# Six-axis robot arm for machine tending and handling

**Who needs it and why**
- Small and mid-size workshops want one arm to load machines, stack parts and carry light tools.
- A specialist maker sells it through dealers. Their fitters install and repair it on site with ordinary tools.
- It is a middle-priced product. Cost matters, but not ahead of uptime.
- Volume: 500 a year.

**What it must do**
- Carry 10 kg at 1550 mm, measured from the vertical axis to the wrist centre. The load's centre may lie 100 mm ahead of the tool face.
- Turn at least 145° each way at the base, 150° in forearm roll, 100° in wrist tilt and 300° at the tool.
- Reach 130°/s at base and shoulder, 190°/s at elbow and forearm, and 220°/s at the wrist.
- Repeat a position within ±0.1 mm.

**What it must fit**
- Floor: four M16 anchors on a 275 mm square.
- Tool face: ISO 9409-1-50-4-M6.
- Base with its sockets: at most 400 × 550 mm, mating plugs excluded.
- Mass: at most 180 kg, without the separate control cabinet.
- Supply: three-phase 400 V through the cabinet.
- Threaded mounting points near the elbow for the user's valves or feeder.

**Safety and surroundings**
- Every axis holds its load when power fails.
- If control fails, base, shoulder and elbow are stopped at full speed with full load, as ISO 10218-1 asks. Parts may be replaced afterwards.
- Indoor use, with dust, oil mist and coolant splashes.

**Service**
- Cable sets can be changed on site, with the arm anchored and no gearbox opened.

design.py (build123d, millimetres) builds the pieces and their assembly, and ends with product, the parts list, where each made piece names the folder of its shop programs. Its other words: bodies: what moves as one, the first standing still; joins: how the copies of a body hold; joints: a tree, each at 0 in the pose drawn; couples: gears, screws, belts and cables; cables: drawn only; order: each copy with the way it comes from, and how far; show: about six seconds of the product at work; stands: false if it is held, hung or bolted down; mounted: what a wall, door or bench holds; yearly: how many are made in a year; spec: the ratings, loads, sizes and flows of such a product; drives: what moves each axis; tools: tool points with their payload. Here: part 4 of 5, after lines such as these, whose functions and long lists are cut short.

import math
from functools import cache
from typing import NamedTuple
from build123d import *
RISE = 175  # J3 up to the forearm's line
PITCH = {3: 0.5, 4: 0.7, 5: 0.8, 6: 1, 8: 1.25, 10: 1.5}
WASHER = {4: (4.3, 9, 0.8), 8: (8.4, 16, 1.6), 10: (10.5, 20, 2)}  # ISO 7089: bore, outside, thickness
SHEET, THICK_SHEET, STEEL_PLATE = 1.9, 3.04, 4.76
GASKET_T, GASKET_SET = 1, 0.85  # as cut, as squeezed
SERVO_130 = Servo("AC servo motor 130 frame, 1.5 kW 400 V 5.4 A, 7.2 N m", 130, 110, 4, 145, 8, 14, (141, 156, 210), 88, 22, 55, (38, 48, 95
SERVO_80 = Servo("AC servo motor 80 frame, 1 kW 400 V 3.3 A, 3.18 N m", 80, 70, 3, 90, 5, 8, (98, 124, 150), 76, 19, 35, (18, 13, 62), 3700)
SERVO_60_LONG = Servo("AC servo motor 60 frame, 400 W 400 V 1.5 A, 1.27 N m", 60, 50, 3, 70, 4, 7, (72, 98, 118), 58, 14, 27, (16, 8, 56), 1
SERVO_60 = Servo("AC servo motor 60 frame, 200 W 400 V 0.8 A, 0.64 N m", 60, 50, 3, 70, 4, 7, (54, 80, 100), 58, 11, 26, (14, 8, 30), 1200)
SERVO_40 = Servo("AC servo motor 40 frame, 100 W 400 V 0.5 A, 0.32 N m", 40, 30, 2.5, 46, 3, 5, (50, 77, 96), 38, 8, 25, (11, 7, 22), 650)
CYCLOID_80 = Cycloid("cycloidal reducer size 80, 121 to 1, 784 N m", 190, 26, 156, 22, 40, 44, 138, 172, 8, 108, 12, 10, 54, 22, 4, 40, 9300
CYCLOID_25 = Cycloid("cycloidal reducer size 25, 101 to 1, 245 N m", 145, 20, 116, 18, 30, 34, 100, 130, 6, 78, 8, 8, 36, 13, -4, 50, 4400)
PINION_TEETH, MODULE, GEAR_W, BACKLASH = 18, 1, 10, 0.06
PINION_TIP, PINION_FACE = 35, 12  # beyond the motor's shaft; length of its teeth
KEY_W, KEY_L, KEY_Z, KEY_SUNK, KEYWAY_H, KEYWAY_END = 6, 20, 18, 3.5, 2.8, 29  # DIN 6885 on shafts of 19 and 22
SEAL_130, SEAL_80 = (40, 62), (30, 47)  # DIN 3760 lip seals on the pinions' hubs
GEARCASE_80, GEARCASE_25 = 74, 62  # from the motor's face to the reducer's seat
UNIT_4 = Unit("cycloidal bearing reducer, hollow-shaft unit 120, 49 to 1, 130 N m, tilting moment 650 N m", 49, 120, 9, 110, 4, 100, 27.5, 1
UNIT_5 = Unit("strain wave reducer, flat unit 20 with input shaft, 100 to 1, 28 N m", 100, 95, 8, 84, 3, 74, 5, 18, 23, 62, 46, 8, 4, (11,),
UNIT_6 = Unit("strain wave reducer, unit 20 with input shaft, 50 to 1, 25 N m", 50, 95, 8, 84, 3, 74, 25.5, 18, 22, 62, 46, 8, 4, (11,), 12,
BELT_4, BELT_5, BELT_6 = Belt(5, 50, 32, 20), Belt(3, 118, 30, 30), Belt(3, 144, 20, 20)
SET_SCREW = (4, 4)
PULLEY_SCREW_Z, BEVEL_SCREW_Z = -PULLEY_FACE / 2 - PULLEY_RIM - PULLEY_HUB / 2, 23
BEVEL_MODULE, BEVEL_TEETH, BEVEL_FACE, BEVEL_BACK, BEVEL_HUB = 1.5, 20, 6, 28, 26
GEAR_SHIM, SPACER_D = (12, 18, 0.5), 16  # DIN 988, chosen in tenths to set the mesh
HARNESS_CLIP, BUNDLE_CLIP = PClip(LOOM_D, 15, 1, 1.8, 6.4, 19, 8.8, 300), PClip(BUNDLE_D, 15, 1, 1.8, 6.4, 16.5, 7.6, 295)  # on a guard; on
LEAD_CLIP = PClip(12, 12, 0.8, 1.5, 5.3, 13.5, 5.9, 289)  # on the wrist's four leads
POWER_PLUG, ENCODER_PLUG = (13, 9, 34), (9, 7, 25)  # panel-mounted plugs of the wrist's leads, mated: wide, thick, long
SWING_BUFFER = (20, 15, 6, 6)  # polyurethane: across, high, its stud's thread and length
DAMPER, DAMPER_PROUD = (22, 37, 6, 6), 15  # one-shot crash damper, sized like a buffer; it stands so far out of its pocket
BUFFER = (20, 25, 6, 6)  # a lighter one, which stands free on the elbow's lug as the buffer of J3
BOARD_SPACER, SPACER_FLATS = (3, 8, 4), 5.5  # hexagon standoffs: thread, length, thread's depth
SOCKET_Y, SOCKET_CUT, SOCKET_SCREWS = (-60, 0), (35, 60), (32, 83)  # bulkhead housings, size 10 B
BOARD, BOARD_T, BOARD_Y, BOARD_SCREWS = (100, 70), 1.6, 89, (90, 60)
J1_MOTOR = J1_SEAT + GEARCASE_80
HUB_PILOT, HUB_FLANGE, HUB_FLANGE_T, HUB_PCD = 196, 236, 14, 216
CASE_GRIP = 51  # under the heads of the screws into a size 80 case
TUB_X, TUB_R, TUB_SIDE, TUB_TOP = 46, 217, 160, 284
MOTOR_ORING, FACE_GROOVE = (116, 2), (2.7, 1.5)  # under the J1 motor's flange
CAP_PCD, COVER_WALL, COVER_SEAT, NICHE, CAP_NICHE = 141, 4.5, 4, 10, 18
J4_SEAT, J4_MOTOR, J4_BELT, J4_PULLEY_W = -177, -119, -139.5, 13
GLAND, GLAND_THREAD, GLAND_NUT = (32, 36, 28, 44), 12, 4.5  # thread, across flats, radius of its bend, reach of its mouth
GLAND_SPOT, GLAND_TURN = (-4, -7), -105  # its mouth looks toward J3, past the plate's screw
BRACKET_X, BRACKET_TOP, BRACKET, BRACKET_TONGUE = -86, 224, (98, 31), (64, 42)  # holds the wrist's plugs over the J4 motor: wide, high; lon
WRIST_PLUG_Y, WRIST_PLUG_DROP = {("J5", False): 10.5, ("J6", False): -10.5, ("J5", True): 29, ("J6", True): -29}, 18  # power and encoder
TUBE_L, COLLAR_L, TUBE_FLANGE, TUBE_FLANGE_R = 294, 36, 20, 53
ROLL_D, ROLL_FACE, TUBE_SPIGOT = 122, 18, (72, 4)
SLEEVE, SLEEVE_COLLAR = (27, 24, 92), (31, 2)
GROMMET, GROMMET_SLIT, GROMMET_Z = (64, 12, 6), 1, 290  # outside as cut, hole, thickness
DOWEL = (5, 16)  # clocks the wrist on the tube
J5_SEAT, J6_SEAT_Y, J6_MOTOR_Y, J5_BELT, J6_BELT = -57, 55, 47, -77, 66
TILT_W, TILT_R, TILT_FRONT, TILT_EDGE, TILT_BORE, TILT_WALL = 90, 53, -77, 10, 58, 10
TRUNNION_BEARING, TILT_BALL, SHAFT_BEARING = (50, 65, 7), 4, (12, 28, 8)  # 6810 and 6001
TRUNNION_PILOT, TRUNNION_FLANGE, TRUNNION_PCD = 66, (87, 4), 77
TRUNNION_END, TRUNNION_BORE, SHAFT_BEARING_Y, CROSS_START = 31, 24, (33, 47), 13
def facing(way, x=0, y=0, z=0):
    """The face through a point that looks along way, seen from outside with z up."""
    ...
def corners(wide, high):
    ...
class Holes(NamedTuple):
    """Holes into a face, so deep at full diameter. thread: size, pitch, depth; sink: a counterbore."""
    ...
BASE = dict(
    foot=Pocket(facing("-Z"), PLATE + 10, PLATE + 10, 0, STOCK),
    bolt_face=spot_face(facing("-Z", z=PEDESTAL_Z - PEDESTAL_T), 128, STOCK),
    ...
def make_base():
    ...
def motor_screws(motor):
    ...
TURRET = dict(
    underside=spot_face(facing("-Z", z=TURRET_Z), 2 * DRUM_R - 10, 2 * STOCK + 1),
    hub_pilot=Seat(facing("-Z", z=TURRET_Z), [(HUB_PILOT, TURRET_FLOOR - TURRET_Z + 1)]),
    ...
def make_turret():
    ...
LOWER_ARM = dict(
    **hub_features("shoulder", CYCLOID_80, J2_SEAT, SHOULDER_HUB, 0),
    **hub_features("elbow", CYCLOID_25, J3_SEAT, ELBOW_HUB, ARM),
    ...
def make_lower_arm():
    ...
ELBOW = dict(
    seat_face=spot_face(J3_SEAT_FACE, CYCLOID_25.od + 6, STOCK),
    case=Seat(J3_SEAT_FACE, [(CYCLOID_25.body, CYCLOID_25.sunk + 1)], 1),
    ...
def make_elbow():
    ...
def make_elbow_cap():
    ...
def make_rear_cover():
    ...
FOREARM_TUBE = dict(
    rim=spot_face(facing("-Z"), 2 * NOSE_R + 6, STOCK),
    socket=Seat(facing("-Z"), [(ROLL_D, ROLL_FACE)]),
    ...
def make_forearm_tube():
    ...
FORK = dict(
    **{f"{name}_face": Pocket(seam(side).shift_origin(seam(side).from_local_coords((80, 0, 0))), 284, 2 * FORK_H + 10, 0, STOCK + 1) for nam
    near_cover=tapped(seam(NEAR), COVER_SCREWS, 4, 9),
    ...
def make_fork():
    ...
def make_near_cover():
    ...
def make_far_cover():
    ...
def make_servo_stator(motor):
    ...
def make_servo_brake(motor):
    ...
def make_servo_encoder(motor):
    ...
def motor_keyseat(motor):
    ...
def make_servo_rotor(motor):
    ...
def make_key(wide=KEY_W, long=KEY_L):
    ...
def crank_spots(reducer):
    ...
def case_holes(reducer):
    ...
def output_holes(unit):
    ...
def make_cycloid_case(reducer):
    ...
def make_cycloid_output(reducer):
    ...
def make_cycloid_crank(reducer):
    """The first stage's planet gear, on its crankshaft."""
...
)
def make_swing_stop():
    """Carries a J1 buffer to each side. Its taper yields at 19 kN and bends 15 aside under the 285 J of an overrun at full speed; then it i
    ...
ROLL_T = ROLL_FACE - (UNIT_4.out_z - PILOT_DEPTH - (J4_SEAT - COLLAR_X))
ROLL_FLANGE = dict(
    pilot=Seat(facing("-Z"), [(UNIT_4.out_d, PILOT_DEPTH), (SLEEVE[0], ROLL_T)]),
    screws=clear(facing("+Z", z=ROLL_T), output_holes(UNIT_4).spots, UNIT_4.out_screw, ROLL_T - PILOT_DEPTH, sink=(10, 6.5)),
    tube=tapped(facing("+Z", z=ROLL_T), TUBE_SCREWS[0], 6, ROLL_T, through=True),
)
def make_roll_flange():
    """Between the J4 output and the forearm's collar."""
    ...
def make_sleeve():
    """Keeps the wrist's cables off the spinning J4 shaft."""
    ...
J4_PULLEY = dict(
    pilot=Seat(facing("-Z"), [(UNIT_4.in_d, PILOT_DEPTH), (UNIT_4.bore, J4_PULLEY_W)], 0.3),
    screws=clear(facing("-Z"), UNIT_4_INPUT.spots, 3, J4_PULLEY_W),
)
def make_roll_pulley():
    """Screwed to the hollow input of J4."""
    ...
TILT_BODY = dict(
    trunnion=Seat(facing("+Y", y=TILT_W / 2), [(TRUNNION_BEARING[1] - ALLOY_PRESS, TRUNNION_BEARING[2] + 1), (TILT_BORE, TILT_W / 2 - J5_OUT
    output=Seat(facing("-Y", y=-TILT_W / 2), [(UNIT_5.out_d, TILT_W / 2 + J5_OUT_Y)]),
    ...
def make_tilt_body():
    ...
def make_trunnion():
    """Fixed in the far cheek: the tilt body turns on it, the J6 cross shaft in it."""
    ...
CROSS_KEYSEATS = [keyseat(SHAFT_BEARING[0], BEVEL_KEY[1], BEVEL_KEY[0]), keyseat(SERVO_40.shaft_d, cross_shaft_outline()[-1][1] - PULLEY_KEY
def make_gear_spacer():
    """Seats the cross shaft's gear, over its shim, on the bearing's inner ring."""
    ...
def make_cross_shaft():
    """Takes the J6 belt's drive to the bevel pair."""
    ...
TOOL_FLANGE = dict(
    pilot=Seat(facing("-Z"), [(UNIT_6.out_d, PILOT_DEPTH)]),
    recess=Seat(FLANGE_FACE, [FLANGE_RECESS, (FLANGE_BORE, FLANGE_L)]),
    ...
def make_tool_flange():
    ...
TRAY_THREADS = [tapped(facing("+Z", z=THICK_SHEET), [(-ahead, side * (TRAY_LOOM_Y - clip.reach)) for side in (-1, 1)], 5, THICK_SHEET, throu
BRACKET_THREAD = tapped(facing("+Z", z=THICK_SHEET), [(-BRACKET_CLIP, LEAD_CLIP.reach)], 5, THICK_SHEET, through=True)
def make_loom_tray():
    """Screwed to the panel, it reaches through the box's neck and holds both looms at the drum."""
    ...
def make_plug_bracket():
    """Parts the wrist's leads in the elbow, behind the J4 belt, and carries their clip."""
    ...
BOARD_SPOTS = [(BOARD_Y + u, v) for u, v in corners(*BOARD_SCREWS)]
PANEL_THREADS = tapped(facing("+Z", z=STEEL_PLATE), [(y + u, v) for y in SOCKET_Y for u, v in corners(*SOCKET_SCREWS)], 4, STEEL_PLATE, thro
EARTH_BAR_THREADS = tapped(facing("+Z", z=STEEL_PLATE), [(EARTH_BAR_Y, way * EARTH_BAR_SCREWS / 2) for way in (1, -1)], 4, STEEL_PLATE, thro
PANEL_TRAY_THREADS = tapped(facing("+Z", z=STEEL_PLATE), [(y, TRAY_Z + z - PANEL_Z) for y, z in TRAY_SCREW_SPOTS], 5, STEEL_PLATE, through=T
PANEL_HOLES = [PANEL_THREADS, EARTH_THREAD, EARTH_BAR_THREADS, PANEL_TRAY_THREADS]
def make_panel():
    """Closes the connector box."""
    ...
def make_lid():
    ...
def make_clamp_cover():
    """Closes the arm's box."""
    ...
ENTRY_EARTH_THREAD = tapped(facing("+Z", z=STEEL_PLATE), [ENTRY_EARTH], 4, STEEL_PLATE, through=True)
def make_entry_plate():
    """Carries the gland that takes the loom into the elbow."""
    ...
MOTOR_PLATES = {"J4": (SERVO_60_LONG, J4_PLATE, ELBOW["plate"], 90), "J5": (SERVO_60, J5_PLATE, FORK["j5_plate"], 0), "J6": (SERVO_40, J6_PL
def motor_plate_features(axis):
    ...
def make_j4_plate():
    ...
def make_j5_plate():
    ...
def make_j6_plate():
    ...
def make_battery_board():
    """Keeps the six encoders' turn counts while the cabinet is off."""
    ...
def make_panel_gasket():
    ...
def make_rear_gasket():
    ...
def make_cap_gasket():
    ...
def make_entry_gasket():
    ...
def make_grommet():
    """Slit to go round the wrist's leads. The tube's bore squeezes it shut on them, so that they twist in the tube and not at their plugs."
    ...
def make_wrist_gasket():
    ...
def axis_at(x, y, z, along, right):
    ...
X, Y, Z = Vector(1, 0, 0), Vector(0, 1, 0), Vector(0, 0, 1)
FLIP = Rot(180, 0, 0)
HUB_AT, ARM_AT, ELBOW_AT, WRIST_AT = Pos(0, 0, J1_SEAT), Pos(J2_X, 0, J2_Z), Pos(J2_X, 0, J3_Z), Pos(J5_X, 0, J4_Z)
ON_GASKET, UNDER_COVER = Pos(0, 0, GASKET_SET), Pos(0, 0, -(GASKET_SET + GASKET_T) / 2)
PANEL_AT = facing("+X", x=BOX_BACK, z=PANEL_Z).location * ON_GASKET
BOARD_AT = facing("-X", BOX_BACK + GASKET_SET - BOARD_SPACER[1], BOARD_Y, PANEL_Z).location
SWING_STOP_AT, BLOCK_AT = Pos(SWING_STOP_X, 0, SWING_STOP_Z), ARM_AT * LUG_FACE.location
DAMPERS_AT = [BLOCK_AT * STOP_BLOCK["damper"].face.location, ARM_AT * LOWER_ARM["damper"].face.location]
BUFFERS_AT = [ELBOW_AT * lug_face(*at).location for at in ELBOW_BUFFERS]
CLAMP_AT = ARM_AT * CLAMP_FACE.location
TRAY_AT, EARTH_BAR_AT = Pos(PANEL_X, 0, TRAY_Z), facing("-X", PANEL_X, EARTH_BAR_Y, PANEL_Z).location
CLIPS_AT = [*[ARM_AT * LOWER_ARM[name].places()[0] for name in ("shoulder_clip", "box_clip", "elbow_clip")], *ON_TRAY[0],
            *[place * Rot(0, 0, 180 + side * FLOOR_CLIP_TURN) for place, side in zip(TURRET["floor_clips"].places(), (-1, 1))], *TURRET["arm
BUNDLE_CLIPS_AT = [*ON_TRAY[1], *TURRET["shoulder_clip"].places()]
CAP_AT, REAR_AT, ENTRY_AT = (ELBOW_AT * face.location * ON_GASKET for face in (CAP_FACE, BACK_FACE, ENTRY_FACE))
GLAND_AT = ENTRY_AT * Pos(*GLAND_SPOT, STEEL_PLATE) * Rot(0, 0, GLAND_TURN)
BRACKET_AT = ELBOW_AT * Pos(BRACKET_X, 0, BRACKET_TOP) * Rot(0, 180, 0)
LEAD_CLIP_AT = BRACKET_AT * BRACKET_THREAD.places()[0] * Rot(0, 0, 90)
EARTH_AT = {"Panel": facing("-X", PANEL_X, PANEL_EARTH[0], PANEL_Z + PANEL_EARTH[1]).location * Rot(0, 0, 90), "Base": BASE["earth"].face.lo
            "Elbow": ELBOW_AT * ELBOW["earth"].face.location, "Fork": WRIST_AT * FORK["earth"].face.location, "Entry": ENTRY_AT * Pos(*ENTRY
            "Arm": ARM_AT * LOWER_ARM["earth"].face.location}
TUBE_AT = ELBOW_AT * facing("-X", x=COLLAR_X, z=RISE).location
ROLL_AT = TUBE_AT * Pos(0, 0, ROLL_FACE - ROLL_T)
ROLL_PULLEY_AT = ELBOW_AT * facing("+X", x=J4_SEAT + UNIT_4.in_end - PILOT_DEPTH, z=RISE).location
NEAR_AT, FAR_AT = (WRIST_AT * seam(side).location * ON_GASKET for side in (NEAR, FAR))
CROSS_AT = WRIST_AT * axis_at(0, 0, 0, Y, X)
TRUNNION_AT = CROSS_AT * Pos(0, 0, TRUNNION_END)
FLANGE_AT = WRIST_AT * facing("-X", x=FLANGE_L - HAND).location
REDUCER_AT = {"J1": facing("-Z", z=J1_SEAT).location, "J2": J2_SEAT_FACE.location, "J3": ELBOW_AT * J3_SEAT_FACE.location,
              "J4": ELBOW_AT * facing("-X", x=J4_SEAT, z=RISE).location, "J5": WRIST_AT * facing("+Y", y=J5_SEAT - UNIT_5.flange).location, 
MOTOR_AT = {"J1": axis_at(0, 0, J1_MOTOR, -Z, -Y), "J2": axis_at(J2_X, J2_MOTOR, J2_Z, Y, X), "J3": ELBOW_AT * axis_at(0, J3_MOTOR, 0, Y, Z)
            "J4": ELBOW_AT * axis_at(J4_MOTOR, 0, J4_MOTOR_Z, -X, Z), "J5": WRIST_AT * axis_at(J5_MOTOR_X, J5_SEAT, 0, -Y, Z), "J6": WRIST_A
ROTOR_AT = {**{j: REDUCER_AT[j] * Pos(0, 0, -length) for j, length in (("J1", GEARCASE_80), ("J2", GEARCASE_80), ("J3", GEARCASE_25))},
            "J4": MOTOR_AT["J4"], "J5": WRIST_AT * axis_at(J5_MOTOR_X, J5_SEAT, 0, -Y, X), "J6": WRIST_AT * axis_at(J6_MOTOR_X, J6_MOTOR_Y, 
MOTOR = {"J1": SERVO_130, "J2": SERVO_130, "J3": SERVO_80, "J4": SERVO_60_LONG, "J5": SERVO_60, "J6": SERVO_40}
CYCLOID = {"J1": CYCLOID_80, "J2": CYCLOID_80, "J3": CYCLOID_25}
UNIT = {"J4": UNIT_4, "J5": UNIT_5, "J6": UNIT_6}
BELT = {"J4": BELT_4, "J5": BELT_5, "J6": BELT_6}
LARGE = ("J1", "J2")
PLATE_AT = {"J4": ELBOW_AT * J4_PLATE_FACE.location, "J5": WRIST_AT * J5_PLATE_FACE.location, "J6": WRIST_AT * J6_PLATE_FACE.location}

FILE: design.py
BELT_AT = {"J4": ELBOW_AT * axis_at(J4_BELT, 0, RISE, -X, -Z), "J5": WRIST_AT * facing("-Y", y=J5_BELT).location, "J6": WRIST_AT * facing("-Y", y=J6_BELT).location}
DRIVER_AT = {j: ROTOR_AT[j] * Pos(0, 0, reach) for j, reach in (("J4", J4_MOTOR - J4_BELT), ("J5", J5_SEAT - J5_BELT), ("J6", J6_BELT - J6_MOTOR_Y))}
DRIVEN_AT = {"J5": WRIST_AT * axis_at(0, J5_BELT, 0, Y, -X), "J6": WRIST_AT * axis_at(0, J6_BELT, 0, -Y, -X)}
J5_INPUT_AT, J6_INPUT_AT = REDUCER_AT["J5"], REDUCER_AT["J6"] * Rot(0, 0, 180 / BEVEL_TEETH)
BEVELS_AT = [CROSS_AT, J6_INPUT_AT * Pos(0, 0, TILT_FRONT)]
SHAFT_BEARINGS_AT = [CROSS_AT * Pos(0, 0, y) for y in SHAFT_BEARING_Y]
TILT_BEARING_AT = CROSS_AT * Pos(0, 0, TILT_W / 2 - 1 - TRUNNION_BEARING[2])
KEYSEATS = {**{f"{j} rotor": (ROTOR_AT[j], motor_keyseat(MOTOR[j])) for j in BELT}, "J5 input": (J5_INPUT_AT, unit_keyseat(UNIT_5)), "J6 input": (J6_INPUT_AT, unit_keyseat(UNIT_6)),
            "cross gear": (CROSS_AT, CROSS_KEYSEATS[0]), "cross pulley": (CROSS_AT, CROSS_KEYSEATS[1])}
WRIST_KEYS = {"J4 key": ["J4 rotor"], "J5 key": ["J5 rotor", "J5 input"], "J6 key": ["J6 rotor", "cross pulley"], "Gear key": ["cross gear", "J6 input"]}
KEY_AT = {seat: shaft * groove.face.location for seat, (shaft, groove) in KEYSEATS.items()}
INLINE_AT = {lead: ELBOW_AT * axis_at(BRACKET_X, y, BRACKET_TOP - WRIST_PLUG_DROP, X, -Y) for lead, y in WRIST_PLUG_Y.items()}


def on(place, holes, lift=0, flip=False):
    """The places of the screws in a group of holes, their heads so far above its face."""
    return [place * spot * (FLIP if flip else Pos()) for spot in holes.places(lift)]


def through_flange(j):
    return [MOTOR_AT[j] * Pos(u, v, -MOTOR[j].flange) * FLIP for u, v in motor_screws(MOTOR[j])]


def pinion_screw(j):
    return [ROTOR_AT[j] * Pos(0, 0, MOTOR[j].shaft_l + PINION_TIP)]


def earth_screw(name):
    return [EARTH_AT[name] * Pos(0, 0, EARTH_LUG_T + WASHER[4][2] + LOCK_WASHER_S)]


def over_slots(j, lift=0):
    """The places on a motor's plate, over its slots."""
    return on(ELBOW_AT if j == "J4" else WRIST_AT, MOTOR_PLATES[j][2], STEEL_PLATE + lift)


def clip_screws(*numbers):
    return [CLIPS_AT[k - 1] * Pos(0, 0, HARNESS_CLIP.legs) for k in numbers]


def bundle_clip_screws(*numbers):
    return [BUNDLE_CLIPS_AT[k - 1] * Pos(0, 0, BUNDLE_CLIP.legs) for k in numbers]


HERE = Pos()
PLUGS_AT = [*on(HERE, BASE["port"]), *on(ARM_AT, LOWER_ARM["shoulder_port"]), *on(ARM_AT, LOWER_ARM["elbow_port"]),
            *on(HUB_AT, SWING_HUB["vent"], -1), *on(HERE, TURRET["vent"], -1), *on(ELBOW_AT, ELBOW["vent"], -2), *on(HERE, BASE["fill"], -2),
            *on(WRIST_AT, TILT_BODY["port_0"], -1), *on(WRIST_AT, TILT_BODY["port_1"], -1)]
# Class 12.9. They and the set screws go in with medium thread locker, which also seals the holes that go through; the earth screws have lock washers instead.
# A head that bears on aluminium without a washer gets the torque of class 8.8 only (M6: 9 N m). The swing hub's counterbores are filled with sealant.
SCREWS = {  # ISO 4762: body, size, length, places
    "J1 output bolt": ("base", 10, 40, on(HERE, BASE["bolts"])),
    "Base clip screw": ("base", 5, 8, clip_screws(4, 5) + bundle_clip_screws(1, 2)),
    "Tray screw": ("base", 5, 8, on(PANEL_AT, PANEL_TRAY_THREADS, -STEEL_PLATE - THICK_SHEET, flip=True)),
    "Earth bar screw": ("base", 4, 8, on(PANEL_AT, EARTH_BAR_THREADS, -STEEL_PLATE - 4, flip=True)),
    "Swing stop screw": ("base", 8, 35, on(SWING_STOP_AT, SWING_BAR["screws"])),
    "Panel screw": ("base", 5, 12, on(HERE, BASE["panel"], GASKET_SET + STEEL_PLATE)),
    "Socket screw": ("base", 4, 8, on(PANEL_AT, PANEL_THREADS, 4)),
    "Panel earth screw": ("base", 4, 8, earth_screw("Panel")),
    "Base earth screw": ("base", 4, 8, earth_screw("Base")),
    "Spacer screw": ("base", 3, 8, [PANEL_AT * Pos(u, v, STEEL_PLATE) for u, v in BOARD_SPOTS]),
    "Board screw": ("base", 3, 5, [BOARD_AT * Pos(u, v, BOARD_T) for u, v in corners(*BOARD_SCREWS)]),
    "J1 case bolt": ("turret", 8, 70, on(HUB_AT, SWING_HUB["case_screws"], CASE_GRIP - GEARCASE_80)),
    "Hub bolt": ("turret", 8, 30, on(HERE, TURRET["hub"], HUB_FLANGE_T)),
    "Turret clip screw": ("turret", 5, 10, clip_screws(6, 7, 8) + bundle_clip_screws(3)),
    "Turret earth screw": ("turret", 4, 8, earth_screw("Turret")),
    "J1 motor screw": ("turret", 8, 30, through_flange("J1")),
    "J1 pinion screw": ("J1 rotor", 5, 50, pinion_screw("J1")),
    "Lid screw": ("turret", 5, 10, on(HERE, TURRET["lid"], SHEET)),
    "J2 case bolt": ("turret", 8, 70, on(HERE, TURRET["case_screws"])),
    "J2 motor screw": ("turret", 8, 30, through_flange("J2")),
    "J2 pinion screw": ("J2 rotor", 5, 50, pinion_screw("J2")),
    "J2 output bolt": ("arm", 10, 35, on(ARM_AT, LOWER_ARM["shoulder_bolts"], WASHER[10][2])),
    "Stop screw": ("arm", 10, 50, on(BLOCK_AT, STOP_BLOCK["screw"], -STOP_BLOCK["screw"].sink[1])),
    "Clamp cover screw": ("arm", 5, 10, on(ARM_AT, LOWER_ARM["clamp_screws"], THICK_SHEET)),
    "Arm clip screw": ("arm", 5, 10, clip_screws(1, 2, 3)),
    "Arm earth screw": ("arm", 4, 10, earth_screw("Arm")),
    "J3 output bolt": ("arm", 8, 30, on(ARM_AT, LOWER_ARM["elbow_bolts"], WASHER[8][2])),
    "J3 case bolt": ("elbow", 6, 25, on(REDUCER_AT["J3"], case_holes(CYCLOID_25), -case_holes(CYCLOID_25).sink[1])),
    "J3 motor screw": ("elbow", 5, 20, through_flange("J3")),
    "J3 pinion screw": ("J3 rotor", 5, 50, pinion_screw("J3")),
    "Cap screw": ("elbow", 4, 12, on(ELBOW_AT, ELBOW["cap"], GASKET_SET + COVER_SEAT)),
    "Rear cover screw": ("elbow", 4, 12, on(ELBOW_AT, ELBOW["cover"], GASKET_SET + COVER_SEAT)),
    "Entry screw": ("elbow", 4, 12, on(ELBOW_AT, ELBOW["entry"], GASKET_SET + STEEL_PLATE)),
    "Bracket screw": ("elbow", 4, 12, on(ELBOW_AT, ELBOW["bracket"], THICK_SHEET)),
    "Lead clip screw": ("elbow", 5, 8, [LEAD_CLIP_AT * Pos(0, 0, LEAD_CLIP.legs)]),
    "Entry earth screw": ("elbow", 4, 8, earth_screw("Entry")),
    "Elbow earth screw": ("elbow", 4, 10, earth_screw("Elbow")),
    "J4 case screw": ("elbow", 4, 20, on(REDUCER_AT["J4"], unit_holes(UNIT_4))),
    "J4 motor screw": ("elbow", 4, 12, through_flange("J4")),
    "J4 plate screw": ("elbow", 4, 14, over_slots("J4", WASHER[4][2])),
    "J4 pulley screw": ("J4 input", 3, 14, on(ROLL_PULLEY_AT, J4_PULLEY["screws"], -J4_PULLEY_W, flip=True)),
    "J4 output screw": ("forearm", 5, 16, on(ROLL_AT, ROLL_FLANGE["screws"], -ROLL_FLANGE["screws"].sink[1])),
    "Collar screw": ("forearm", 6, 30, on(TUBE_AT, FOREARM_TUBE["collar"], ROLL_FACE - COLLAR_L, flip=True)),
    "Neck screw": ("forearm", 6, 30, on(WRIST_AT, FORK["neck_screws"], TUBE_FLANGE)),
    "J5 case screw": ("forearm", 3, 16, on(WRIST_AT, FORK["wave_screws"], UNIT_5.flange)),
    "J5 motor screw": ("forearm", 4, 12, through_flange("J5")),
    "J5 plate screw": ("forearm", 4, 14, over_slots("J5", WASHER[4][2])),
    "J6 motor screw": ("forearm", 3, 10, through_flange("J6")),
    "J6 plate screw": ("forearm", 4, 14, over_slots("J6", WASHER[4][2])),
    "Trunnion screw": ("forearm", 4, 12, on(WRIST_AT, FORK["trunnion_screws"], TRUNNION_FLANGE[1])),
    "Fork earth screw": ("forearm", 4, 10, earth_screw("Fork")),
    "Near cover screw": ("forearm", 4, 12, on(WRIST_AT, FORK["near_cover"], GASKET_SET + COVER_SEAT)),
    "Far cover screw": ("forearm", 4, 12, on(WRIST_AT, FORK["far_cover"], GASKET_SET + COVER_SEAT)),
    "J5 output screw": ("hand", 4, 16, on(WRIST_AT, TILT_BODY["output_screws"], -TILT_WALL, flip=True)),
    "J6 case screw": ("hand", 3, 16, on(REDUCER_AT["J6"], unit_holes(UNIT_6))),
    "Flange screw": ("flange", 4, 16, on(FLANGE_AT, TOOL_FLANGE["screws"], -TOOL_FLANGE["screws"].sink[1])),
}
SET_SCREWS_AT = [*[DRIVER_AT[j] * Pos(0, 0, PULLEY_SCREW_Z) * pulley_screw(MOTOR[j].shaft_d) for j in BELT],
                 *[DRIVEN_AT[j] * Pos(0, 0, PULLEY_SCREW_Z) * pulley_screw(bore) for j, bore in (("J5", UNIT_5.in_d), ("J6", SERVO_40.shaft_d))],
                 *[place * Pos(0, 0, BEVEL_SCREW_Z) * pulley_screw(SHAFT_BEARING[0]) for place in BEVELS_AT]]


def screws(name):
    _, m, length, places = SCREWS[name]
    return each(places, make_cap_screw(m, length))


def each(places, piece):
    return [place * piece for place in places]


def of_large(where):
    return [where[j] for j in LARGE]


def cranks(*axes):
    return [REDUCER_AT[j] * Pos(u, v, 0) for j in axes for u, v in crank_spots(CYCLOID[j])]


def key_place(j):
    return ROTOR_AT[j] * Plane((MOTOR[j].shaft_d / 2 - KEY_SUNK, 0, KEY_Z), (0, 0, 1), (1, 0, 0)).location


def keys(name):
    groove = KEYSEATS[WRIST_KEYS[name][0]][1]
    return each([KEY_AT[seat] for seat in WRIST_KEYS[name]], make_key(groove.wide, groove.long))


def seal_place(j):
    return ROTOR_AT[j] * Pos(0, 0, MOTOR[j].pilot_h + 3)


def oring_place(j):
    return REDUCER_AT[j] * Pos(0, 0, -CYCLOID[j].sunk / 2)


if __name__ == "__main__":
    assembly = Compound(children=[
        HERE * make_base(),  # Base-1
        PANEL_AT * UNDER_COVER * make_panel_gasket(),  # Panel gasket-1
        PANEL_AT * make_panel(),  # Connector panel-1
        PANEL_AT * Pos(SOCKET_Y[0], 0, STEEL_PLATE) * make_panel_socket(),  # Power socket-1
        PANEL_AT * Pos(SOCKET_Y[1], 0, STEEL_PLATE) * make_panel_socket(),  # Signal socket-1
        *each([PANEL_AT * Pos(u, v, -BOARD_SPACER[1]) for u, v in BOARD_SPOTS], make_standoff()),  # Board spacer
        *each(EARTH_AT.values(), make_earth_lug()),  # Earth lug
        *each([place * Pos(0, 0, EARTH_LUG_T) for place in EARTH_AT.values()], make_washer(WASHER[4])),  # Earth washer
        *each([place * Pos(0, 0, EARTH_LUG_T + WASHER[4][2]) for place in EARTH_AT.values()], make_lock_washer()),  # Lock washer
        EARTH_BAR_AT * make_earth_bar(),  # Earth bar-1
        TRAY_AT * make_loom_tray(),  # Loom tray-1
        BOARD_AT * make_battery_board(),  # Battery board-1
        SWING_STOP_AT * make_swing_stop(),  # Swing stop-1
        *each([SWING_STOP_AT * face.location for face in SWING_SIDES], make_buffer(SWING_BUFFER)),  # Swing buffer
        HUB_AT * make_swing_hub(),  # Swing hub-1
        HERE * make_turret(),  # Turret-1
        Pos(0, 0, J1_MOTOR - FACE_GROOVE[1] / 2) * make_motor_oring(),  # Motor O-ring-1
        Pos(0, 0, TUB_TOP) * make_lid(),  # Turret lid-1
        *each(of_large(REDUCER_AT), make_cycloid_case(CYCLOID_80)),  # Large reducer case
        *each(of_large(REDUCER_AT), make_cycloid_output(CYCLOID_80)),  # Large reducer output
        *each(cranks(*LARGE), make_cycloid_crank(CYCLOID_80)),  # Large reducer crank
        *each(map(oring_place, LARGE), make_oring(CYCLOID_80)),  # Large O-ring
        *each(map(seal_place, LARGE), make_lip_seal(SEAL_130)),  # Large lip seal
        *each(of_large(MOTOR_AT), make_servo_stator(SERVO_130)),  # Large motor stator
        *each(of_large(MOTOR_AT), make_servo_brake(SERVO_130)),  # Large motor brake
        *each(of_large(MOTOR_AT), make_servo_encoder(SERVO_130)),  # Large motor encoder
        *each(of_large(ROTOR_AT), make_servo_rotor(SERVO_130)),  # Large motor rotor
        *each(of_large(ROTOR_AT), make_large_pinion()),  # Large pinion
        *each(map(key_place, CYCLOID), make_key()),  # Shaft key
        *each(PLUGS_AT, make_grease_plug()),  # Grease plug
        ARM_AT * make_lower_arm(),  # Lower arm-1
        *each(on(ARM_AT, LOWER_ARM["shoulder_bolts"]), make_washer(WASHER[10])),  # J2 washer
        *each(on(ARM_AT, LOWER_ARM["elbow_bolts"]), make_washer(WASHER[8])),  # J3 washer
        BLOCK_AT * make_stop_block(),  # Stop block-1
        *each(DAMPERS_AT, make_damper(DAMPER)),  # Crash damper
        *each(BUFFERS_AT, make_damper(BUFFER)),  # Stop buffer
        *each([ARM_AT * LOWER_ARM[name].face.location for name in ("core_hole_0", "core_hole_1")], make_core_cap()),  # Core cap
        CLAMP_AT * make_clamp_cover(),  # Clamp cover-1
        *each([clip * Pos(-HARNESS_CLIP.reach, 0) for clip in CLIPS_AT], make_clip_band(HARNESS_CLIP)),  # Harness clip
        *each([clip * Pos(-HARNESS_CLIP.reach, 0) for clip in CLIPS_AT], make_clip_liner(HARNESS_CLIP)),  # Harness clip liner
        *each([clip * Pos(-BUNDLE_CLIP.reach, 0) for clip in BUNDLE_CLIPS_AT], make_clip_band(BUNDLE_CLIP)),  # Bundle clip
        *each([clip * Pos(-BUNDLE_CLIP.reach, 0) for clip in BUNDLE_CLIPS_AT], make_clip_liner(BUNDLE_CLIP)),  # Bundle clip liner
        ELBOW_AT * make_elbow(),  # Elbow housing-1
        REDUCER_AT["J3"] * make_cycloid_case(CYCLOID_25),  # J3 reducer case-1
        REDUCER_AT["J3"] * make_cycloid_output(CYCLOID_25),  # J3 reducer output-1
        *each(cranks("J3"), make_cycloid_crank(CYCLOID_25)),  # J3 reducer crank
        oring_place("J3") * make_oring(CYCLOID_25),  # J3 O-ring-1
        seal_place("J3") * make_lip_seal(SEAL_80),  # J3 lip seal-1
        MOTOR_AT["J3"] * make_servo_stator(SERVO_80),  # J3 motor stator-1
        MOTOR_AT["J3"] * make_servo_brake(SERVO_80),  # J3 motor brake-1
        MOTOR_AT["J3"] * make_servo_encoder(SERVO_80),  # J3 motor encoder-1
        ROTOR_AT["J3"] * make_servo_rotor(SERVO_80),  # J3 motor rotor-1
        ROTOR_AT["J3"] * make_small_pinion(),  # Small pinion-1
        CAP_AT * UNDER_COVER * make_cap_gasket(),  # Cap gasket-1
        CAP_AT * make_elbow_cap(),  # Elbow cap-1
        REAR_AT * UNDER_COVER * make_rear_gasket(),  # Rear gasket-1
        REAR_AT * make_rear_cover(),  # Rear cover-1
        ENTRY_AT * UNDER_COVER * make_entry_gasket(),  # Entry gasket-1
        ENTRY_AT * make_entry_plate(),  # Entry plate-1
        BRACKET_AT * make_plug_bracket(),  # Plug bracket-1
        *each([INLINE_AT[j, False] for j in ("J5", "J6")], make_inline_plug(POWER_PLUG)),  # Wrist power plug
        *each([INLINE_AT[j, True] for j in ("J5", "J6")], make_inline_plug(ENCODER_PLUG)),  # Wrist encoder plug
        LEAD_CLIP_AT * Pos(-LEAD_CLIP.reach, 0) * make_clip_band(LEAD_CLIP),  # Lead clip-1
        LEAD_CLIP_AT * Pos(-LEAD_CLIP.reach, 0) * make_clip_liner(LEAD_CLIP),  # Lead clip liner-1
        GLAND_AT * make_gland(),  # Loom gland-1
        ENTRY_AT * Pos(*GLAND_SPOT, STEEL_PLATE) * make_gland_seal(),  # Gland seal-1
        ENTRY_AT * Pos(*GLAND_SPOT, -GLAND_NUT) * make_gland_nut(),  # Gland nut-1
        REDUCER_AT["J4"] * make_unit_housing(UNIT_4),  # J4 reducer housing-1
        REDUCER_AT["J4"] * make_unit_output(UNIT_4),  # J4 reducer output-1
        REDUCER_AT["J4"] * make_unit_input(UNIT_4),  # J4 reducer input-1
        ROLL_PULLEY_AT * make_roll_pulley(),  # Roll pulley-1
        PLATE_AT["J4"] * make_j4_plate(),  # J4 motor plate-1
        *each(over_slots("J4"), make_washer(WASHER[4])),  # J4 washer
        MOTOR_AT["J4"] * make_servo_stator(SERVO_60_LONG),  # J4 motor stator-1
        MOTOR_AT["J4"] * make_servo_brake(SERVO_60_LONG),  # J4 motor brake-1
        MOTOR_AT["J4"] * make_servo_encoder(SERVO_60_LONG),  # J4 motor encoder-1
        ROTOR_AT["J4"] * make_servo_rotor(SERVO_60_LONG),  # J4 motor rotor-1
        DRIVER_AT["J4"] * make_pulley(BELT_4.pitch, BELT_4.driver, SERVO_60_LONG.shaft_d),  # J4 motor pulley-1

        BELT_AT["J4"] * make_belt(BELT_4),  # J4 belt-1
        ROLL_AT * make_roll_flange(),  # Roll flange-1
        ROLL_AT * Pos(0, 0, ROLL_T + SLEEVE_COLLAR[1]) * FLIP * make_sleeve(),  # Cable sleeve-1
        TUBE_AT * make_forearm_tube(),  # Forearm tube-1
        TUBE_AT * Pos(0, 0, GROMMET_Z) * make_grommet(),  # Cable grommet-1
        WRIST_AT * make_fork(),  # Wrist fork-1
        WRIST_AT * FORK["dowel"].places(-DOWEL[1] / 2)[0] * make_dowel(),  # Neck dowel-1
        *each([NEAR_AT * UNDER_COVER, FAR_AT * UNDER_COVER], make_wrist_gasket()),  # Wrist gasket
        NEAR_AT * make_near_cover(),  # Near cover-1
        FAR_AT * make_far_cover(),  # Far cover-1
        REDUCER_AT["J5"] * make_unit_housing(UNIT_5),  # J5 reducer housing-1
        REDUCER_AT["J5"] * make_unit_output(UNIT_5),  # J5 reducer output-1
        J5_INPUT_AT * make_unit_input(UNIT_5),  # J5 reducer input-1
        DRIVEN_AT["J5"] * make_pulley(BELT_5.pitch, BELT_5.driven, UNIT_5.in_d, driven=True),  # J5 pulley-1
        PLATE_AT["J5"] * make_j5_plate(),  # J5 motor plate-1
        *each(over_slots("J5"), make_washer(WASHER[4])),  # J5 washer
        MOTOR_AT["J5"] * make_servo_stator(SERVO_60),  # J5 motor stator-1
        MOTOR_AT["J5"] * make_servo_brake(SERVO_60),  # J5 motor brake-1
        MOTOR_AT["J5"] * make_servo_encoder(SERVO_60),  # J5 motor encoder-1
        ROTOR_AT["J5"] * make_servo_rotor(SERVO_60),  # J5 motor rotor-1
        DRIVER_AT["J5"] * make_pulley(BELT_5.pitch, BELT_5.driver, SERVO_60.shaft_d),  # J5 motor pulley-1
        BELT_AT["J5"] * make_belt(BELT_5),  # J5 belt-1
        PLATE_AT["J6"] * make_j6_plate(),  # J6 motor plate-1
        *each(over_slots("J6"), make_washer(WASHER[4])),  # J6 washer
        MOTOR_AT["J6"] * make_servo_stator(SERVO_40),  # J6 motor stator-1
        MOTOR_AT["J6"] * make_servo_brake(SERVO_40),  # J6 motor brake-1
        MOTOR_AT["J6"] * make_servo_encoder(SERVO_40),  # J6 motor encoder-1
        ROTOR_AT["J6"] * make_servo_rotor(SERVO_40),  # J6 motor rotor-1
        DRIVER_AT["J6"] * make_pulley(BELT_6.pitch, BELT_6.driver, SERVO_40.shaft_d),  # J6 motor pulley-1
        DRIVEN_AT["J6"] * make_pulley(BELT_6.pitch, BELT_6.driven, SERVO_40.shaft_d, driven=True),  # J6 pulley-1
        BELT_AT["J6"] * make_belt(BELT_6),  # J6 belt-1
        TRUNNION_AT * make_trunnion(),  # Trunnion-1
        TILT_BEARING_AT * make_bearing_ring(TRUNNION_BEARING, False, TILT_BALL),  # Tilt bearing inner ring-1
        TILT_BEARING_AT * make_bearing_ring(TRUNNION_BEARING, True, TILT_BALL),  # Tilt bearing outer ring-1
        CROSS_AT * make_cross_shaft(),  # Cross shaft-1
        *each(SHAFT_BEARINGS_AT, make_bearing_ring(SHAFT_BEARING, False)),  # Shaft bearing inner ring
        *each(SHAFT_BEARINGS_AT, make_bearing_ring(SHAFT_BEARING, True)),  # Shaft bearing outer ring
        SHAFT_BEARINGS_AT[1] * Pos(0, 0, SHAFT_BEARING[2]) * make_circlip(),  # Circlip-1
        *each(BEVELS_AT, make_bevel_gear()),  # Bevel gear
        *each([place * Pos(0, 0, BEVEL_BACK) for place in BEVELS_AT], make_washer(GEAR_SHIM)),  # Gear shim
        CROSS_AT * Pos(0, 0, BEVEL_BACK + GEAR_SHIM[2]) * make_gear_spacer(),  # Gear spacer-1
        *keys("J4 key"),  # J4 key
        *keys("J5 key"),  # J5 key
        *keys("J6 key"),  # J6 key
        *keys("Gear key"),  # Gear key
        *each(SET_SCREWS_AT, make_set_screw()),  # Set screw
        WRIST_AT * make_tilt_body(),  # Tilt body-1
        REDUCER_AT["J6"] * make_unit_housing(UNIT_6),  # J6 reducer housing-1
        REDUCER_AT["J6"] * make_unit_output(UNIT_6),  # J6 reducer output-1
        J6_INPUT_AT * make_unit_input(UNIT_6),  # J6 reducer input-1
        FLANGE_AT * make_tool_flange(),  # Tool flange-1
        *screws("J1 output bolt"),  # J1 output bolt
        *screws("Base clip screw"),  # Base clip screw
        *screws("Tray screw"),  # Tray screw
        *screws("Earth bar screw"),  # Earth bar screw
        *screws("Swing stop screw"),  # Swing stop screw
        *screws("Panel screw"),  # Panel screw
        *screws("Socket screw"),  # Socket screw
        *screws("Panel earth screw"),  # Panel earth screw
        *screws("Base earth screw"),  # Base earth screw
        *screws("Spacer screw"),  # Spacer screw
        *screws("Board screw"),  # Board screw
        *screws("J1 case bolt"),  # J1 case bolt
        *screws("Hub bolt"),  # Hub bolt
        *screws("Turret clip screw"),  # Turret clip screw
        *screws("Turret earth screw"),  # Turret earth screw
        *screws("J1 motor screw"),  # J1 motor screw
        *screws("J1 pinion screw"),  # J1 pinion screw
        *screws("Lid screw"),  # Lid screw
        *screws("J2 case bolt"),  # J2 case bolt
        *screws("J2 motor screw"),  # J2 motor screw
        *screws("J2 pinion screw"),  # J2 pinion screw
        *screws("J2 output bolt"),  # J2 output bolt
        *screws("Stop screw"),  # Stop screw
        *screws("Clamp cover screw"),  # Clamp cover screw
        *screws("Arm clip screw"),  # Arm clip screw
        *screws("Arm earth screw"),  # Arm earth screw
        *screws("J3 output bolt"),  # J3 output bolt
        *screws("J3 case bolt"),  # J3 case bolt
        *screws("J3 motor screw"),  # J3 motor screw
        *screws("J3 pinion screw"),  # J3 pinion screw
        *screws("Cap screw"),  # Cap screw
        *screws("Rear cover screw"),  # Rear cover screw
        *screws("Entry screw"),  # Entry screw
        *screws("Bracket screw"),  # Bracket screw
        *screws("Lead clip screw"),  # Lead clip screw
        *screws("Entry earth screw"),  # Entry earth screw
        *screws("Elbow earth screw"),  # Elbow earth screw
        *screws("J4 case screw"),  # J4 case screw
        *screws("J4 motor screw"),  # J4 motor screw
        *screws("J4 plate screw"),  # J4 plate screw
        *screws("J4 pulley screw"),  # J4 pulley screw
        *screws("J4 output screw"),  # J4 output screw
        *screws("Collar screw"),  # Collar screw
        *screws("Neck screw"),  # Neck screw
        *screws("J5 case screw"),  # J5 case screw
        *screws("J5 motor screw"),  # J5 motor screw
        *screws("J5 plate screw"),  # J5 plate screw
        *screws("J6 motor screw"),  # J6 motor screw
        *screws("J6 plate screw"),  # J6 plate screw
        *screws("Trunnion screw"),  # Trunnion screw
        *screws("Fork earth screw"),  # Fork earth screw
        *screws("Near cover screw"),  # Near cover screw
        *screws("Far cover screw"),  # Far cover screw
        *screws("J5 output screw"),  # J5 output screw
        *screws("J6 case screw"),  # J6 case screw
        *screws("Flange screw"),  # Flange screw
    ])


# ---- The product
def copies(name, *numbers):
    return [f"{name}-{k}" for k in numbers or range(1, len(SCREWS[name][3]) + 1 if name in SCREWS else 2)]


def ones(*names):
    return [f"{name}-1" for name in names]


def listed(holes, place=HERE):
    """The threads of a group of holes."""
    m, pitch, depth = holes.thread or (holes.d, PITCH[holes.d], holes.depth)
    return [{"male": False, "d": m, "pitch": pitch, "from": spot(place * at), "to": spot(place * at * Pos(0, 0, -depth))} for at in holes.places()]


def spot(place):
    return [round(v, 3) for v in place.position]


def way(place):
    return [round(v, 4) for v in Plane(place).z_dir]


def male(d, pitch, start, end):
    return [{"male": True, "d": d, "pitch": pitch, "from": [0, 0, start], "to": [0, 0, end]}]


def made(folder, material, finish, *features):
    threads = [t for f in features if isinstance(f, Holes) and f.thread for t in listed(f)]
    return {"folder": folder, "material": material, "finish": finish, **({"threads": threads} if threads else {})}


def bought(name, material, finish, grams, **more):
    return {"bought": name, "material": material, "finish": finish, "grams": round(grams, 1), **more}


ORANGE, GREY = "#f58545 paint", "#8e8e8e paint"
IRON, ALLOY = "ductile iron", "aluminium A356"  # the foundry delivers A356 solution treated and aged, as T6
SIZE = {"J1": "Large", "J2": "Large", "J3": "J3", "J4": "J4", "J5": "J5", "J6": "J6"}
NUMBER = {j: 2 if j == "J2" else 1 for j in MOTOR}


def part_of(j, name):
    return f"{SIZE[j]} {name}-{NUMBER[j]}"


def servo_pieces(j):
    motor = MOTOR[j]
    name = f"{motor.name}, 24 V spring brake, absolute encoder"
    end = {"threads": listed(Holes(facing("+Z", z=motor.shaft_l), [(0, 0)], 5, 18))} if j in CYCLOID else {}
    return {f"{SIZE[j]} motor stator": bought(name, "aluminium", GREY, 0.6 * motor.grams), f"{SIZE[j]} motor rotor": bought(name, "steel", "bright steel", 0.2 * motor.grams, **end),
            f"{SIZE[j]} motor brake": bought(name, "steel", GREY, 0.15 * motor.grams), f"{SIZE[j]} motor encoder": bought(name, "aluminium", GREY, 0.05 * motor.grams)}


def cycloid_pieces(j):
    unit = CYCLOID[j]
    case = {"threads": listed(case_holes(unit))} if unit is CYCLOID_80 else {}
    return {f"{SIZE[j]} reducer case": bought(unit.name, "alloy steel", "#a0a0a0 paint" if j in LARGE else ORANGE, 0.5 * unit.grams, **case),
            f"{SIZE[j]} reducer output": bought(unit.name, "alloy steel", "bright steel", 0.45 * unit.grams, threads=listed(output_holes(unit))),
            f"{SIZE[j]} reducer crank": bought(unit.name, "case-hardening steel 16MnCr5", "bright steel", 0.025 * unit.grams)}


def unit_pieces(j):
    unit = UNIT[j]
    housing, output = (0.42, 0.52) if unit is UNIT_4 else (0.62, 0.32)  # of its mass
    return {f"{j} reducer housing": bought(unit.name, "alloy steel", "grey steel", housing * unit.grams),
            f"{j} reducer output": bought(unit.name, "bearing steel", "bright steel", output * unit.grams, threads=listed(output_holes(unit))),
            f"{j} reducer input": bought(unit.name, "alloy steel", "bright steel", 0.06 * unit.grams, **({"threads": listed(UNIT_4_INPUT)} if unit.bore else {}))}


def hub_thread(z, bore, outside):
    return [{"male": False, "d": SET_SCREW[0], "pitch": PITCH[SET_SCREW[0]], "from": [outside, 0, z], "to": [bore / 2, 0, z]}]


def pulley(belt, teeth, bore, flanges="two flanges"):
    return bought(f"timing pulley HTD {belt.pitch}M, {teeth} teeth, 9 mm belt, {flanges}, bore {bore} with keyway", "aluminium 6061", "aluminium", (teeth * belt.pitch) ** 2 / 350,
                  threads=hub_thread(PULLEY_SCREW_Z, bore, bore / 2 + SET_SCREW[1]))


def parallel_key(wide, long):
    return bought(f"parallel key DIN6885 A {wide} x {wide} x {long}, steel C45", "steel C45", "bright steel", 0.00735 * wide**2 * long)


def bump_stop(size, grams):
    d, high, m, stud = size
    return bought(f"polyurethane bump stop {d} x {high}, stud M{m}", "TPU", "#f58545 plastic", grams, threads=male(m, PITCH[m], 0, -stud))


def crash_damper(size, joules, grams):
    d, long, m, stud = size
    return bought(f"crash damper, one-shot steel bellows with polyurethane cap, {d} x {long}, {joules} J over 14 mm, stud M{m}", "zinc steel", ORANGE, grams, threads=male(m, PITCH[m], 0, -stud))


def p_clip(name, clip, band, liner):
    sold_as = f"P-clip {clip.d} mm, band {clip.wide} wide, rubber-lined steel, M{int(clip.hole)}"
    return {name: bought(sold_as, "zinc steel", "zinc steel", band), f"{name} liner": bought(sold_as, "rubber", "black rubber", liner, flexible=True)}


def spacer(size, grams):
    m, length, depth = size
    threads = [t for face in (facing("-Z"), facing("+Z", z=length)) for t in listed(Holes(face, [(0, 0)], m, depth))]
    return bought(f"hexagon standoff M{m} x {length}, female-female, {SPACER_FLATS:g} across flats, brass", "brass", "brass", grams, threads=threads)


SPLIT_GLAND = "split cable gland M32 x 1.5, elbow 90 degrees, with slit ten-hole sealing insert and clamp for a 22 mm guard"
PIECES = {
    "Base": made("base", IRON, ORANGE, *BASE.values()),
    "Turret": made("turret", IRON, ORANGE, *TURRET.values()),
    "Swing hub": made("swing_hub", IRON, "phosphated cast iron", *SWING_HUB.values()),
    "Lower arm": made("lower_arm", ALLOY, ORANGE, *LOWER_ARM.values()),
    "Elbow housing": made("elbow", ALLOY, ORANGE, *ELBOW.values()),
    "Elbow cap": made("elbow_cap", ALLOY, ORANGE),
    "Rear cover": made("rear_cover", ALLOY, ORANGE),
    "Forearm tube": made("forearm_tube", ALLOY, ORANGE),
    "Wrist fork": made("fork", ALLOY, ORANGE, *FORK.values()),
    "Near cover": made("near_cover", ALLOY, ORANGE),
    "Far cover": made("far_cover", ALLOY, ORANGE),
    "Tilt body": made("tilt_body", "aluminium 6061-T6", ORANGE, *TILT_BODY.values()),
    "Tool flange": made("tool_flange", "steel C45", "nickel", *TOOL_FLANGE.values()),
    "Large pinion": made("large_pinion", "case-hardening steel 16MnCr5", "ground steel"),
    "Small pinion": made("small_pinion", "case-hardening steel 16MnCr5", "ground steel"),
    "Stop block": made("stop_block", "mild steel S235", ORANGE, *STOP_BLOCK.values()),
    "Swing stop": made("swing_stop", "mild steel S235", ORANGE, *SWING_BAR.values()),
    "Roll flange": made("roll_flange", "aluminium 7075-T6", "aluminium", *ROLL_FLANGE.values()),
    "Roll pulley": made("roll_pulley", "aluminium 6061-T6", "dark grey anodised aluminium"),
    "Cable sleeve": made("sleeve", "stainless steel 304", "stainless steel"),
    "Trunnion": made("trunnion", "aluminium 7075-T6", "aluminium"),
    "Cross shaft": made("cross_shaft", "alloy steel 42CrMo4", "blackened steel"),
    "Gear spacer": made("gear_spacer", "steel C45", "bright steel"),
    "Connector panel": made("panel", "mild steel S235", GREY, *PANEL_HOLES),
    "Loom tray": made("loom_tray", "steel DC01", "zinc steel", *TRAY_THREADS),
    "Plug bracket": made("plug_bracket", "steel DC01", "zinc steel", BRACKET_THREAD),
    "Turret lid": made("lid", "steel DC01", GREY),
    "Clamp cover": made("clamp_cover", "steel DC01", ORANGE),
    "Entry plate": made("entry_plate", "mild steel S235", ORANGE, ENTRY_EARTH_THREAD),
    **{f"{j} motor plate": made(f"{j.lower()}_plate", "mild steel S235", "zinc steel", *motor_plate_features(j)) for j in BELT},
    **{f"{name} gasket": made(f"{name.lower()}_gasket", "rubber NBR", "black rubber") for name in ("Panel", "Cap", "Entry", "Rear", "Wrist")},
    "Cable grommet": {**made("grommet", "rubber NBR", "black rubber"), "flexible": True},
    "Battery board": made("battery_board", "FR4", "green"),
    **{name: piece for j in MOTOR for name, piece in servo_pieces(j).items()},
    **{name: piece for j in CYCLOID for name, piece in cycloid_pieces(j).items()},
    **{name: piece for j in UNIT for name, piece in unit_pieces(j).items()},
    **{f"{j} belt": bought(f"timing belt round-tooth {b.pitch} mm, 9 wide, endless, {b.pitch * b.teeth} long, {b.teeth} teeth", "rubber", "black rubber", 8, flexible=True) for j, b in BELT.items()},
    "J4 motor pulley": pulley(BELT_4, BELT_4.driver, SERVO_60_LONG.shaft_d),
    "J5 motor pulley": pulley(BELT_5, BELT_5.driver, SERVO_60.shaft_d),
    "J5 pulley": pulley(BELT_5, BELT_5.driven, UNIT_5.in_d, "one flange"),
    "J6 motor pulley": pulley(BELT_6, BELT_6.driver, SERVO_40.shaft_d),
    "J6 pulley": pulley(BELT_6, BELT_6.driven, SERVO_40.shaft_d, "one flange"),
    "Bevel gear": bought("mitre gear, module 1.5, 20 teeth, bore 12 with keyway, hardened and lapped", "steel C45", "blackened steel", 55, threads=hub_thread(BEVEL_SCREW_Z, SHAFT_BEARING[0], BEVEL_HUB / 2)),
    "Gear shim": bought("shim ring DIN 988 12 x 18 x 0.5", "spring steel", "bright steel", 0.6),
    **{f"Tilt bearing {ring} ring": bought("thin section bearing 50 x 65 x 7, radial, 6.1 kN, sealed", "bearing steel", "ground steel", 25) for ring in ("inner", "outer")},
    **{f"Shaft bearing {ring} ring": {"bought": "BEARING 6001"} for ring in ("inner", "outer")},  # sealed, 2RS
    "Circlip": bought("bore circlip DIN 472 28 x 1.2, groove 29.4 x 1.3", "spring steel", "blackened spring steel", 1.8, flexible=True),
    "Large lip seal": bought("rotary shaft seal 40 x 62 x 7, type A, nbr", "rubber", "black rubber", 27),
    "J3 lip seal": bought("rotary shaft seal 30 x 47 x 7, type A, nbr", "rubber", "black rubber", 16),
    "Large O-ring": {"bought": "ORING 151x3"},
    "J3 O-ring": {"bought": "ORING 111x3"},
    "Motor O-ring": {"bought": f"ORING {MOTOR_ORING[0]}x{MOTOR_ORING[1]}"},
    "Shaft key": parallel_key(KEY_W, KEY_L),
    **{name: parallel_key(KEYSEATS[seat][1].wide, KEYSEATS[seat][1].long) for name, (seat, *_) in WRIST_KEYS.items()},
    "Grease plug": bought("taper screw plug DIN906 M10x1, steel, hexagon socket 5", "mild steel S235", "zinc steel", 3.8, threads=male(10, 1, 0, -8)),
    "Core cap": bought("core plug, cup DIN 443 32, zinc-plated steel", "zinc steel", "zinc steel", 15),
    "Neck dowel": {"bought": f"ISO2338 {DOWEL[0]}x{DOWEL[1]}"},  # m6: tight in the fork, sliding in the tube
    "Stop buffer": crash_damper(BUFFER, 160, 24),
    "Swing buffer": bump_stop(SWING_BUFFER, 10),
    "Crash damper": crash_damper(DAMPER, 300, 45),
    **p_clip("Harness clip", HARNESS_CLIP, 14.3, 3),
    **p_clip("Bundle clip", BUNDLE_CLIP, 11.9, 2.4),
    **p_clip("Lead clip", LEAD_CLIP, 5.9, 1.3),
    "Board spacer": spacer(BOARD_SPACER, 1.4),
    "Power socket": bought("heavy-duty connector, bulkhead housing 10 B, modular insert: 20 contacts 500 V 16 A, 12 contacts 10 A, earth", "aluminium", GREY, 190),
    "Signal socket": bought("heavy-duty connector, bulkhead housing 10 B, 42 contacts, 250 V 10 A", "aluminium", GREY, 190),
    "Loom gland": bought(SPLIT_GLAND, "PA6", "black plastic", 48, threads=male(GLAND[0], 1.5, 0, -GLAND_THREAD)),
    "Gland seal": bought(SPLIT_GLAND, "rubber NBR", "black rubber", 6),
    "Gland nut": bought("gland locknut M32 x 1.5, brass", "brass", "nickel", 12, threads=[{**male(GLAND[0], 1.5, 0, GLAND_NUT)[0], "male": False}]),
    "Wrist power plug": bought("panel-mount connector pair, 6 crimp contacts, 600 V 9 A, keyed and latched, snap-in", "PA6", "white plastic", 6),  # the J5 and J6 pairs are coded differently
    "Wrist encoder plug": bought("panel-mount connector pair, 8 crimp contacts, 50 V 3 A, keyed and latched, snap-in", "PA6", "black plastic", 3),
    "Earth bar": bought("earth distribution terminal block, push-in, one feed of 6 mm2 and 12 ways of 0.14 to 2.5 mm2, screw flanges", "PA6", "#b5c820 plastic", 32),
    "Earth lug": bought("bare ring terminal 2.5 mm2, M4", "copper, tinned", "tin", 1.2),
    "Lock washer": bought("spring lock washer M4, DIN 127 B, 4.1 x 7.6 x 0.9", "zinc steel", "zinc steel", 0.2),
    **{f"{name} washer": {"bought": f"ISO7089 M{m}"} for name, m in (("Earth", 4), ("J2", 10), ("J3", 8), ("J4", 4), ("J5", 4), ("J6", 4))},
    "Set screw": {"bought": "ISO4026 M4x4"},
    **{name: {"bought": f"ISO4762 M{m}x{length}"} for name, (_, m, length, _) in SCREWS.items()},
}


def fixed_part(j):
    return [part_of(j, f"motor {name}") for name in ("stator", "brake", "encoder")]


def crank_copies(j):
    return copies(f"{SIZE[j]} reducer crank", 2 * NUMBER[j] - 1, 2 * NUMBER[j])


def gearcase(j):
    return [*fixed_part(j), part_of(j, "reducer case"), part_of(j, "O-ring"), part_of(j, "lip seal")]


def clips(*numbers):
    return [*copies("Harness clip", *numbers), *copies("Harness clip liner", *numbers)]


def bundle_clips(*numbers):
    return [*copies("Bundle clip", *numbers), *copies("Bundle clip liner", *numbers)]


def earth(name):
    return [f"{piece}-{list(EARTH_AT).index(name) + 1}" for piece in ("Earth lug", "Earth washer", "Lock washer")]


def key_in(seat):
    return next(f"{name}-{seats.index(seat) + 1}" for name, seats in WRIST_KEYS.items() if seat in seats)


def washers(j):
    screw = "plate screw" if j in BELT else "output bolt"
    return [copy.replace(screw, "washer") for copy in copies(f"{j} {screw}")]


PINION = {"J1": "Large pinion-1", "J2": "Large pinion-2", "J3": "Small pinion-1"}
DRIVER = {"J4": "J4 motor pulley-1", "J5": "J5 motor pulley-1", "J6": "J6 motor pulley-1"}
DRIVEN = {"J4": "Roll pulley-1", "J5": "J5 pulley-1", "J6": "J6 pulley-1"}
KEY = dict(zip(CYCLOID, copies("Shaft key", 1, 2, 3)))
DRIVER_SCREW = dict(zip(BELT, copies("Set screw", 1, 2, 3)))
INLINE_PLUGS = [*copies("Wrist power plug", 1, 2), *copies("Wrist encoder plug", 1, 2)]
BODIES = {
    "base": ones("Base", "Large reducer output"),
    "turret": [*ones("Turret", "Swing hub", "Motor O-ring", "Turret lid"), *gearcase("J1"), *gearcase("J2"), *clips(6, 7, 8), *bundle_clips(3), *copies("Grease plug", 4, 5), *earth("Turret")],
    "arm": [*ones("Lower arm", "Stop block", "Clamp cover", "J3 reducer output"), "Large reducer output-2", *copies("Crash damper", 1, 2), *copies("Core cap", 1, 2), *clips(1, 2, 3),
            *copies("Grease plug", 2, 3), *washers("J2"), *washers("J3"), *earth("Arm")],
    "elbow": [*ones("Elbow housing", "Elbow cap", "Rear cover", "Rear gasket", "Entry plate", "J4 reducer housing", "J4 motor plate", "J4 belt", "Cap gasket", "Entry gasket", "Loom gland", "Gland nut",
                    "Gland seal", "Plug bracket", "Lead clip", "Lead clip liner"), *INLINE_PLUGS, *copies("Stop buffer", 1, 2), *gearcase("J3"), *fixed_part("J4"), *washers("J4"), "Grease plug-6", *earth("Elbow"), *earth("Entry")],
    "forearm": [*ones("Forearm tube", "J4 reducer output", "Roll flange", "Cable sleeve", "Wrist fork", "Near cover", "Far cover", "J5 reducer housing", "J5 motor plate", "J6 motor plate", "J5 belt", "J6 belt",
                      "Trunnion", "Tilt bearing inner ring", "Circlip", "Cable grommet", "Neck dowel"), *earth("Fork"), *copies("Wrist gasket", 1, 2), *copies("Shaft bearing outer ring", 1, 2),
                *fixed_part("J5"), *fixed_part("J6"), *washers("J5"), *washers("J6")],
    "hand": [*ones("Tilt body", "J5 reducer output", "Tilt bearing outer ring", "J6 reducer housing"), *copies("Grease plug", 8, 9)],
    "flange": ones("Tool flange", "J6 reducer output"),
    **{f"{j} rotor": [part_of(j, "motor rotor"), KEY[j], PINION[j]] for j in CYCLOID},
    **{f"{j} crank {k + 1}": [crank] for j in CYCLOID for k, crank in enumerate(crank_copies(j))},
    **{f"{j} rotor": [part_of(j, "motor rotor"), DRIVER[j], key_in(f"{j} rotor"), DRIVER_SCREW[j]] for j in BELT},
    "J4 input": ones("J4 reducer input", "Roll pulley"),
    "J5 input": ["J5 reducer input-1", DRIVEN["J5"], key_in("J5 input"), "Set screw-4"],
    "J6 cross shaft": [*ones("Cross shaft", "Bevel gear", "Gear shim", "Gear spacer"), DRIVEN["J6"], key_in("cross gear"), key_in("cross pulley"), *copies("Set screw", 5, 6),
                       *copies("Shaft bearing inner ring", 1, 2)],
    "J6 input": ["J6 reducer input-1", "Bevel gear-2", "Gear shim-2", key_in("J6 input"), "Set screw-7"],
}
for name, (body, *_) in SCREWS.items():
    BODIES[body] += copies(name)

# Axis: from, to, direction, range, degrees a second. J2 and J3 count upward and back. J1 to J4 have stops just beyond their ranges; J5 and J6 only the controller's limits.
# The controller brakes each axis ahead of its limit. With the load's centre 100 off the flange J5 holds 25 N m, and 51 with J3 at the 600 degrees a second squared that the controller allows it then.
AXES = {"J1": ("base", "turret", Z, [-165, 165], 148), "J2": ("turret", "arm", Y, [-95, 70], 148), "J3": ("arm", "elbow", Y, [-80, 85], 220),
        "J4": ("elbow", "forearm", -X, [-160, 160], 220), "J5": ("forearm", "hand", Y, [-120, 120], 250), "J6": ("hand", "flange", -X, [-360, 360], 340)}
TORQUE = {"J1": (690, 1960), "J2": (690, 1960), "J3": (245, 612), "J4": (70, 170), "J5": (28, 57), "J6": (11, 33)}  # rated, peak: the lesser of reducer and motor x ratio x efficiency
MOTOR_ON = {"J1": "turret", "J2": "turret", "J3": "elbow", "J4": "elbow", "J5": "forearm", "J6": "forearm"}
CARRIER = {"J1": "base", "J2": "arm", "J3": "arm"}


def hinge(name, fixed, moves, place, axis, **more):
    return {"name": name, "type": "hinge", "on": fixed, "moves": moves, "at": spot(place), "axis": list(axis), **more}


def couple(follows, drive, between, **more):
    return {"follows": follows, "drive": drive, "between": between, **more}


JOINTS = [hinge(j, fixed, moves, REDUCER_AT[j], axis, range=span) for j, (fixed, moves, axis, span, _) in AXES.items()]
JOINTS += [hinge(f"{j} rotor", MOTOR_ON[j], f"{j} rotor", ROTOR_AT[j], AXES["J5" if j == "J6" else j][2]) for j in MOTOR]
JOINTS += [hinge(f"{j} crank {k + 1}", CARRIER[j], f"{j} crank {k + 1}", place, AXES[j][2]) for j in CYCLOID for k, place in enumerate(cranks(j))]
JOINTS += [hinge(f"{j} input", AXES[j][0], f"{j} input", REDUCER_AT[j], AXES[j][2]) for j in UNIT]
# The cross shaft's bearings sit in the forearm's trunnion, on the J5 axis. Its turn is counted against the hand, as the bevel pair sees it; the J6 motor turns by J5's angle more
JOINTS += [hinge("J6 cross shaft", "hand", "J6 cross shaft", SHAFT_BEARINGS_AT[0], Y)]

COUPLES = []
for j, unit in CYCLOID.items():
    sense = -1 if CARRIER[j] == AXES[j][0] else 1  # -1 where the case turns and the output stands
    COUPLES += [couple(f"{j} crank {k + 1}", j, [crank, part_of(j, "reducer output" if j == "J2" else "reducer case")], ratio=-sense * unit.pins, unit=True) for k, crank in enumerate(crank_copies(j))]
    COUPLES += [couple(f"{j} rotor", j, [PINION[j], crank_copies(j)[0]], ratio=sense * (1 + unit.pins * unit.crank_teeth / PINION_TEETH), planet=True)]
COUPLES += [couple(f"{j} input", j, ones(f"{j} reducer input", f"{j} reducer output"), ratio=-unit.ratio, unit=True) for j, unit in UNIT.items()]
COUPLES += [couple("J6 cross shaft", "J6 input", copies("Bevel gear", 1, 2), ratio=-1)]
COUPLES += [couple(f"{j} rotor", "J6 cross shaft" if j == "J6" else f"{j} input", [DRIVER[j], DRIVEN[j]], belt=f"{j} belt-1") for j in BELT]

JOINS = [[part_of(j, "lip seal"), housing, "press"] for j, housing in zip(CYCLOID, ones("Swing hub", "Turret", "Elbow housing"))]
JOINS += [["Cable sleeve-1", "Roll flange-1", "glue"], ["Cable grommet-1", "Forearm tube-1", "press"]]  # the glue is retaining compound
JOINS += [["Neck dowel-1", "Wrist fork-1", "press"], *[[cap, "Lower arm-1", "press"] for cap in copies("Core cap", 1, 2)]]
JOINS += [["Tilt bearing outer ring-1", "Tilt body-1", "press"], *[[ring, "Cross shaft-1", "press"] for ring in copies("Shaft bearing inner ring", 1, 2)]]  # their other rings slide
